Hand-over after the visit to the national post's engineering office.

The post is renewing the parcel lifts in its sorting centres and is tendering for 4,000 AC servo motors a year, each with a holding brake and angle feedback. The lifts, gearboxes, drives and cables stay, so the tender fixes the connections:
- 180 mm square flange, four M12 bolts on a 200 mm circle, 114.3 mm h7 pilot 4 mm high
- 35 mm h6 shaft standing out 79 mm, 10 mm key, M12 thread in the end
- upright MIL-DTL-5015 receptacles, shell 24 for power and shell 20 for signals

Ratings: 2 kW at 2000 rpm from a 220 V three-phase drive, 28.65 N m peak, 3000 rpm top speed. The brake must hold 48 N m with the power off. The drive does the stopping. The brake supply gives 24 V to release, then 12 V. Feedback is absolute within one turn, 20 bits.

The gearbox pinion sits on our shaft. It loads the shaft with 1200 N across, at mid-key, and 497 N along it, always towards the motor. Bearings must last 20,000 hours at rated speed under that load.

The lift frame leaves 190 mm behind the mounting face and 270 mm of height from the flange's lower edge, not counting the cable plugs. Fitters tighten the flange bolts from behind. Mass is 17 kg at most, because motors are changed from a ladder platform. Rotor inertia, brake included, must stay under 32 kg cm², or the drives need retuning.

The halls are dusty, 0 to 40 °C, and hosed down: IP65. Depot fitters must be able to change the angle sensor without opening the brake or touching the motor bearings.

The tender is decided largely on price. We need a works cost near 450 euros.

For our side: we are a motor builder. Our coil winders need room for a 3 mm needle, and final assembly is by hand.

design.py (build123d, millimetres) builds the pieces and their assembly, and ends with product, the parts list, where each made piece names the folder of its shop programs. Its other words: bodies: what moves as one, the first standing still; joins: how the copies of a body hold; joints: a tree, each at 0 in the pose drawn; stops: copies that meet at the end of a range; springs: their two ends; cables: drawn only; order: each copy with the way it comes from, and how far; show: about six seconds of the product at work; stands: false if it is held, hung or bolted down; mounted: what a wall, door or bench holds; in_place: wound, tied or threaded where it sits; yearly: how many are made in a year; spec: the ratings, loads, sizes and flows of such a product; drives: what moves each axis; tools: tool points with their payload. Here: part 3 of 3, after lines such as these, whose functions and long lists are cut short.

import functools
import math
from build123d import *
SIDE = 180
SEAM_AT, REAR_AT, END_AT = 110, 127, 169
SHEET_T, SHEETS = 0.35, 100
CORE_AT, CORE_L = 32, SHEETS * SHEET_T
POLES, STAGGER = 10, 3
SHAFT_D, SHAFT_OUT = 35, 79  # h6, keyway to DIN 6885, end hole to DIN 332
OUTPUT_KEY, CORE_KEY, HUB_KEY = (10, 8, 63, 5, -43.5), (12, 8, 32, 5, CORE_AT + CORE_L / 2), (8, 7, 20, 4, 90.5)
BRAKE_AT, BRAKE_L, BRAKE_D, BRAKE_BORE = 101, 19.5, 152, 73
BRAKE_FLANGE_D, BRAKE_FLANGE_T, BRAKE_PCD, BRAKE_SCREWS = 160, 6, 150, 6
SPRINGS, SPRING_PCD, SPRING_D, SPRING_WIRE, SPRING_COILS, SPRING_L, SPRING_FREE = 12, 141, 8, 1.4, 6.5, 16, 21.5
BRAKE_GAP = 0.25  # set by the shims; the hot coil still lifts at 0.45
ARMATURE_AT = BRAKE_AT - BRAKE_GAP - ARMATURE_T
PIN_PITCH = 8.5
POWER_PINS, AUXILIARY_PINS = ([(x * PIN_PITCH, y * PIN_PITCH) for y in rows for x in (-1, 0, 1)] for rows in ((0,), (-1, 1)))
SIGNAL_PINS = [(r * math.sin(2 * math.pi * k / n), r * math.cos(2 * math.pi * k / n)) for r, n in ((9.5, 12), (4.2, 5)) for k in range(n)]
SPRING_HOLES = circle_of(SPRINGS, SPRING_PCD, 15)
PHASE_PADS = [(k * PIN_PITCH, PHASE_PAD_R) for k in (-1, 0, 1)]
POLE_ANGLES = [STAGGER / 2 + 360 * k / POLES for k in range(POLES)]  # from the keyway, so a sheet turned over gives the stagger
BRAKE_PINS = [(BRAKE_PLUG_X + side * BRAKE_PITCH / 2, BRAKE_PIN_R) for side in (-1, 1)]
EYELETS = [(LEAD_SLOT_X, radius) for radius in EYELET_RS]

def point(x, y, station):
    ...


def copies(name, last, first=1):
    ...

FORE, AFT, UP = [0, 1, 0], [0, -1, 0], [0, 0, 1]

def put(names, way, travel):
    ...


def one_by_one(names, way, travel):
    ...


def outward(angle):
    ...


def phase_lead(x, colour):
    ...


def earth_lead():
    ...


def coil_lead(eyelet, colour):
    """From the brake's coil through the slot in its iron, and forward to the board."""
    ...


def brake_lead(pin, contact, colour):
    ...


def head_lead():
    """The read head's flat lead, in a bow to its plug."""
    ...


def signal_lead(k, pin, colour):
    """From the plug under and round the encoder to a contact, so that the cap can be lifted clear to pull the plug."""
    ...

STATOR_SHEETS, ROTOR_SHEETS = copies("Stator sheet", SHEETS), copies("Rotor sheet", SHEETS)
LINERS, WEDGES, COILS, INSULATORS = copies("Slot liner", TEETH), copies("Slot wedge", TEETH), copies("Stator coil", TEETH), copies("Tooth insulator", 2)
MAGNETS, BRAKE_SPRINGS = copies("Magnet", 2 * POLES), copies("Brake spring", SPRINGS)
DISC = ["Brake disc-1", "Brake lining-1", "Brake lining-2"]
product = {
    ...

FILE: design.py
    "bodies": {
        "frame": ["Housing-1"],
        "rotor": [
            "Shaft-1", "Output key-1", "Core key-1", "Hub key-1", *ROTOR_SHEETS, *MAGNETS, *copies("Magnet band", 2), *copies("Balance ring", 2),
            "Front bearing inner-1", "Front circlip-1", "Rear bearing inner-1", "Rear circlip-1", "Brake hub-1", *DISC,
            "Encoder hub-1", *copies("Encoder bearing inner", 2), "Encoder shim-1", "Encoder circlip-1", "Code disc-1", "Centre screw-1",
        ],
        "armature": ["Armature-1"],
    },
    "joins": [
        # both stacks are bonded by their varnish
        *[[a, b, "glue"] for stack in (STATOR_SHEETS, ROTOR_SHEETS) for a, b in zip(stack, stack[1:])],
        *[[sheet, "Housing-1", "press"] for sheet in STATOR_SHEETS],
        *[[sheet, "Shaft-1", "press"] for sheet in ROTOR_SHEETS],
        # the impregnating resin sets liners, wedges, insulators and coils
        *[[liner, name, "glue"] for others in (COILS, WEDGES) for liner, name in zip(LINERS, others)],
        *[[name, sheet, "glue"] for name, sheet in zip(INSULATORS, (STATOR_SHEETS[0], STATOR_SHEETS[-1]))],
        *[[name, coil, "glue"] for name in INSULATORS for coil in COILS],
        *[[coil, "Connection ring-1", "solder"] for coil in COILS],
        *[[name, ROTOR_SHEETS[SHEETS // 4 + k // POLES * SHEETS // 2], "glue"] for k, name in enumerate(MAGNETS)],
        *[[name, f"Magnet band-{1 + k // POLES}", "glue"] for k, name in enumerate(MAGNETS)],
        *[[name, "Shaft-1", "press"] for name in (*copies("Balance ring", 2), "Front bearing inner-1", "Rear bearing inner-1", "Output key-1", "Core key-1", "Hub key-1")],
        *[[name, "Encoder hub-1", "glue"] for name in copies("Encoder bearing inner", 2)],
        *[[name, "Encoder body-1", "glue"] for name in copies("Encoder bearing outer", 2)],
        ["Brake hub-1", "Shaft-1", "glue"],  # retaining compound takes up the play; the key carries the torque
        ["Front circlip-1", "Shaft-1", "snap"],
        ["Rear circlip-1", "Shaft-1", "snap"],
        ["Encoder circlip-1", "Encoder hub-1", "snap"],
        ["Shaft seal-1", "Housing-1", "press"],
        ["Lead grommet-1", "Housing-1", "press"],
        *[["Coil potting-1", name, "glue"] for name in ("Brake coil-1", "Brake body-1")],
        ["Coil washer-1", "Brake body-1", "glue"],
        *[[name, "Brake disc-1", "glue"] for name in DISC[1:]],
        ["Code disc-1", "Encoder hub-1", "glue"],
        ["Read head-1", "Encoder board-1", "glue"],
        *[[f"{name} header-1", board, "solder"] for name, board in (("Encoder", "Encoder board-1"), ("Head", "Encoder board-1"), ("Brake", "Brake board-1"))],
        *[[name, "Brake board-1", "solder"] for name in copies("Brake contact", 2)],
        *[[f"{name} plug-1", f"{name} header-1", "press"] for name in ("Encoder", "Head", "Brake")],  # they have latches
        *[[f"{name} label-1", "Housing-1", "glue"] for name in ("Hot", "Knock", "Rating")],
    ],
    "joints": [
        {"name": "shaft", "type": "hinge", "on": "frame", "moves": "rotor", "at": point(0, 0, CORE_AT), "axis": FORE},
        # the springs shut the brake and its coil opens it; it is no axis of the controller, so it has no drive
        {"name": "brake", "type": "slide", "on": "frame", "moves": "armature", "at": point(0, 0, ARMATURE_AT), "axis": AFT, "range": [0, BRAKE_GAP]},
    ],
    "stops": [
        {"joint": "brake", "at": 0, "between": ["Armature-1", "Brake lining-2"]},
        {"joint": "brake", "at": BRAKE_GAP, "between": ["Armature-1", "Brake body-1"]},
    ],
    "springs": [
        {"copy": name, "from": ["frame", point(x, y, BRAKE_AT - BRAKE_GAP + SPRING_L)], "to": ["armature", point(x, y, BRAKE_AT - BRAKE_GAP)]}
        for name, (x, y) in zip(BRAKE_SPRINGS, SPRING_HOLES)
    ],
    "drives": [{"joint": "shaft", "by": ["Stator coil-1", "Magnet-1"], "rated": 9.55, "peak": 28.65, "speed": 18000, "brake": True}],
    "tools": [{"on": "Shaft-1", "at": point(0, 0, OUTPUT_KEY[4]), "payload_kg": 122}],  # the allowed radial load, 1200 N
    # Supplies, all from the cabinet's drive, which has the fuses and the overload protection; its stop circuit cuts the phases and then the brake:
    #   3 x 220 V, 9.6 A, 35.4 A peak: the three large contacts -> red, white, black 1.5 mm2 -> connection ring -> four coils a phase -> star
    #   earth: front left contact -> green 1.5 mm2 -> lug under its own screw and toothed washer, on bare metal of the housing
    #   24 V, 2.1 A to lift and 12 V, 1 A to hold, from the brake controller: the two other front contacts -> yellow, blue 0.5 mm2 -> keyed plug -> brake board -> coil
    #   5 V, 0.15 A, and one RS-485 pair: four signal contacts -> 0.14 mm2 -> keyed plug -> encoder board -> keyed plug, 3.3 V and SPI -> read head
    "cables": [
        *[phase_lead(x, colour) for (x, _), colour in zip(PHASE_PADS, ("red", "white", "black"))],
        earth_lead(),
        *[brake_lead(*way) for way in zip(BRAKE_PINS, (0, PIN_PITCH), ("yellow", "blue"))],
        *[coil_lead(*way) for way in zip(EYELETS, ("blue", "yellow"))],
        head_lead(),
        *[signal_lead(k, pin, colour) for k, (pin, colour) in enumerate(((8, "white"), (7, "blue"), (6, "black"), (5, "red")))],
    ],
    "order": [
        put("Housing-1", UP, 10),
        {"group": "stator", "steps": [
            *one_by_one(STATOR_SHEETS, AFT, 5),
            put(INSULATORS[0], FORE, 15),
            put(INSULATORS[1], AFT, 15),
            put(LINERS, AFT, 55),
            {"put": COILS, "in_place": "wound"},
            put(WEDGES, AFT, 55),
            put("Connection ring-1", AFT, 10),
        ]},
        put("@stator", AFT, 100),
        put("Stator set screw-1", UP, 15),
        put("Lead grommet-1", UP, 15),
        # the housing stands on its flange, and the stator's bore is open to hand and driver
        put(["Front bearing inner-1", "Front bearing outer-1"], AFT, 110),
        put("Bearing retainer-1", AFT, 95),
        put(copies("Retainer screw", 4), AFT, 100),
        {"group": "core", "steps": one_by_one(ROTOR_SHEETS, AFT, 5)},
        {"group": "rotor", "steps": [
            put("Shaft-1", UP, 10),
            put("Balance ring-1", AFT, 115),
            put("Core key-1", UP, 15),
            put("@core", AFT, 110),
            put("Balance ring-2", AFT, 80),
            *[put(name, outward(POLE_ANGLES[k % POLES] - k // POLES * STAGGER), 10) for k, name in enumerate(MAGNETS)],
            *[{"put": [name], "in_place": "wound"} for name in copies("Magnet band", 2)],
            put("Hub key-1", UP, 15),
            put("Brake hub-1", AFT, 70),
            put(["Rear bearing inner-1", "Rear bearing outer-1"], AFT, 40),
            put("Rear circlip-1", AFT, 25),
        ]},
        put("@rotor", AFT, 200),  # a sleeve through the seal's bore backs the front bearing's inner ring
        put("Front circlip-1", FORE, 90),
        put("Shaft seal-1", FORE, 90),
        {"group": "disc", "steps": [put(DISC[0], AFT, 5), put(DISC[1], FORE, 5), put(DISC[2], AFT, 5)]},
        {"group": "magnet", "steps": [
            put("Brake body-1", UP, 10),
            put("Coil washer-1", FORE, 20),
            put("Brake coil-1", FORE, 20),
            {"put": ["Coil potting-1"], "in_place": "poured"},
        ]},
        {"group": "plate", "steps": [
            put("Brake plate-1", UP, 10),
            put("Brake board-1", AFT, 10),
            put(["Brake header-1", *copies("Brake contact", 2)], AFT, 10),
            put(copies("Board screw", 2), AFT, 10),
        ]},
        {"group": "shield", "steps": [
            put("Rear shield-1", UP, 10),
            put("Shield O-ring-1", FORE, 15),
            put("Wave spring-1", FORE, 25),
            put("@magnet", FORE, 30),
            put(BRAKE_SPRINGS, FORE, 20),
            put("Armature-1", FORE, 20),
            put(copies("Brake spacer", BRAKE_SCREWS), FORE, 20),
            put(copies("Brake shim", BRAKE_SCREWS), FORE, 10),
            put("@disc", FORE, 20),
            put("@plate", FORE, 20),
            put(copies("Plate screw", BRAKE_SCREWS), FORE, 40),  # with the disc centred on a mandrel; the springs then keep it there
        ]},
        put("@shield", AFT, 70),  # with the brake shut; the shaft is turned until the teeth mesh, and no bolt goes in before the seam has closed
        put(copies("Shield bolt", 8), AFT, 40),
        put("Brake plug-1", UP, 20),
        put("Earth lug-1", UP, 15),
        put("Earth washer-1", UP, 15),
        put("Earth screw-1", UP, 15),
        put("Pedestal gasket-1", UP, 15),
        put("Pedestal-1", UP, 15),
        put(copies("Foot screw", 4), UP, 55),
        put("Power gasket-1", UP, 10),
        put(["Power receptacle-1", "Power insert-1", *copies("Power contact", len(POWER_PINS)), *copies("Auxiliary contact", len(AUXILIARY_PINS))], UP, 25),
        put(copies("Flange screw", 4), UP, 35),
        {"group": "encoder", "steps": [
            put("Encoder body-1", UP, 10),
            put(["Encoder bearing inner-1", "Encoder bearing outer-1"], FORE, 10),
            put(["Encoder bearing inner-2", "Encoder bearing outer-2"], AFT, 20),
            put("Encoder hub-1", AFT, 30),  # the compound cures with the hub's rear end down and a weight of 15 N on the front inner ring, which takes up both bearings' play
            put("Encoder shim-1", FORE, 10),
            put("Encoder circlip-1", FORE, 10),
            put("Code disc-1", AFT, 10),
            put("Encoder board-1", AFT, 10),
            put(["Encoder header-1", "Head header-1"], AFT, 10),
            put(copies("Encoder screw", 5, 3), AFT, 10),
            put("Read head-1", AFT, 10),
            put("Head plug-1", AFT, 10),
            put("Encoder bracket-1", FORE, 20),
            put(copies("Encoder screw", 2), FORE, 10),
        ]},
        put("@encoder", AFT, 20),
        put("Centre screw-1", AFT, 30),
        put(copies("Bracket screw", 2), AFT, 35),
        put("Encoder plug-1", [1, 0, 0], 10),
        put("Cap gasket-1", AFT, 35),
        {"group": "cap", "steps": [
            put("Encoder cap-1", UP, 10),
            put("Signal gasket-1", UP, 10),
            put(["Signal receptacle-1", "Signal insert-1", *copies("Signal contact", len(SIGNAL_PINS))], UP, 25),
            put(copies("Flange screw", 8, 5), UP, 35),
        ]},
        put("@cap", AFT, 45),
        put(copies("Cap seal", 4), AFT, 10),
        put(copies("Cap screw", 4), AFT, 55),
        put("Output key-1", UP, 15),
        put(["Hot label-1", "Knock label-1"], [-1, 0, 0], 5),
        put("Rating label-1", [1, 0, 0], 5),
    ],

    "show": [
        {"move": {"brake": BRAKE_GAP}, "seconds": 0.4},
        {"move": {"shaft": 1080}, "seconds": 2.6},
        {"move": {"shaft": 900}, "seconds": 0.8},
        {"move": {"shaft": 720}, "seconds": 0.8},
        {"move": {"shaft": 0}, "seconds": 1.4},
        {"move": {"brake": 0}, "seconds": 0.4},
    ],
    "stands": False,
    "mounted": ["Housing-1"],
    "spec": {
        "size": [SIDE, END_AT + SHAFT_OUT, 245],
        "grams": 15000,
        "volts": 220,
        "watts": 2000,
        "ip": 65,
        "mates": [["Housing-1", "PCD 200"], ["Shaft-1", "M12"]],
        "loads": [
            {"on": "Shaft-1", "newtons": 1200, "way": [0, 0, -1], "at": point(0, 0, OUTPUT_KEY[4])},
            {"on": "Shaft-1", "newtons": 497, "way": AFT, "at": point(0, 0, -SHAFT_OUT)},
            {"joint": "shaft", "newton_metres": 28.65},
        ],
    },
}
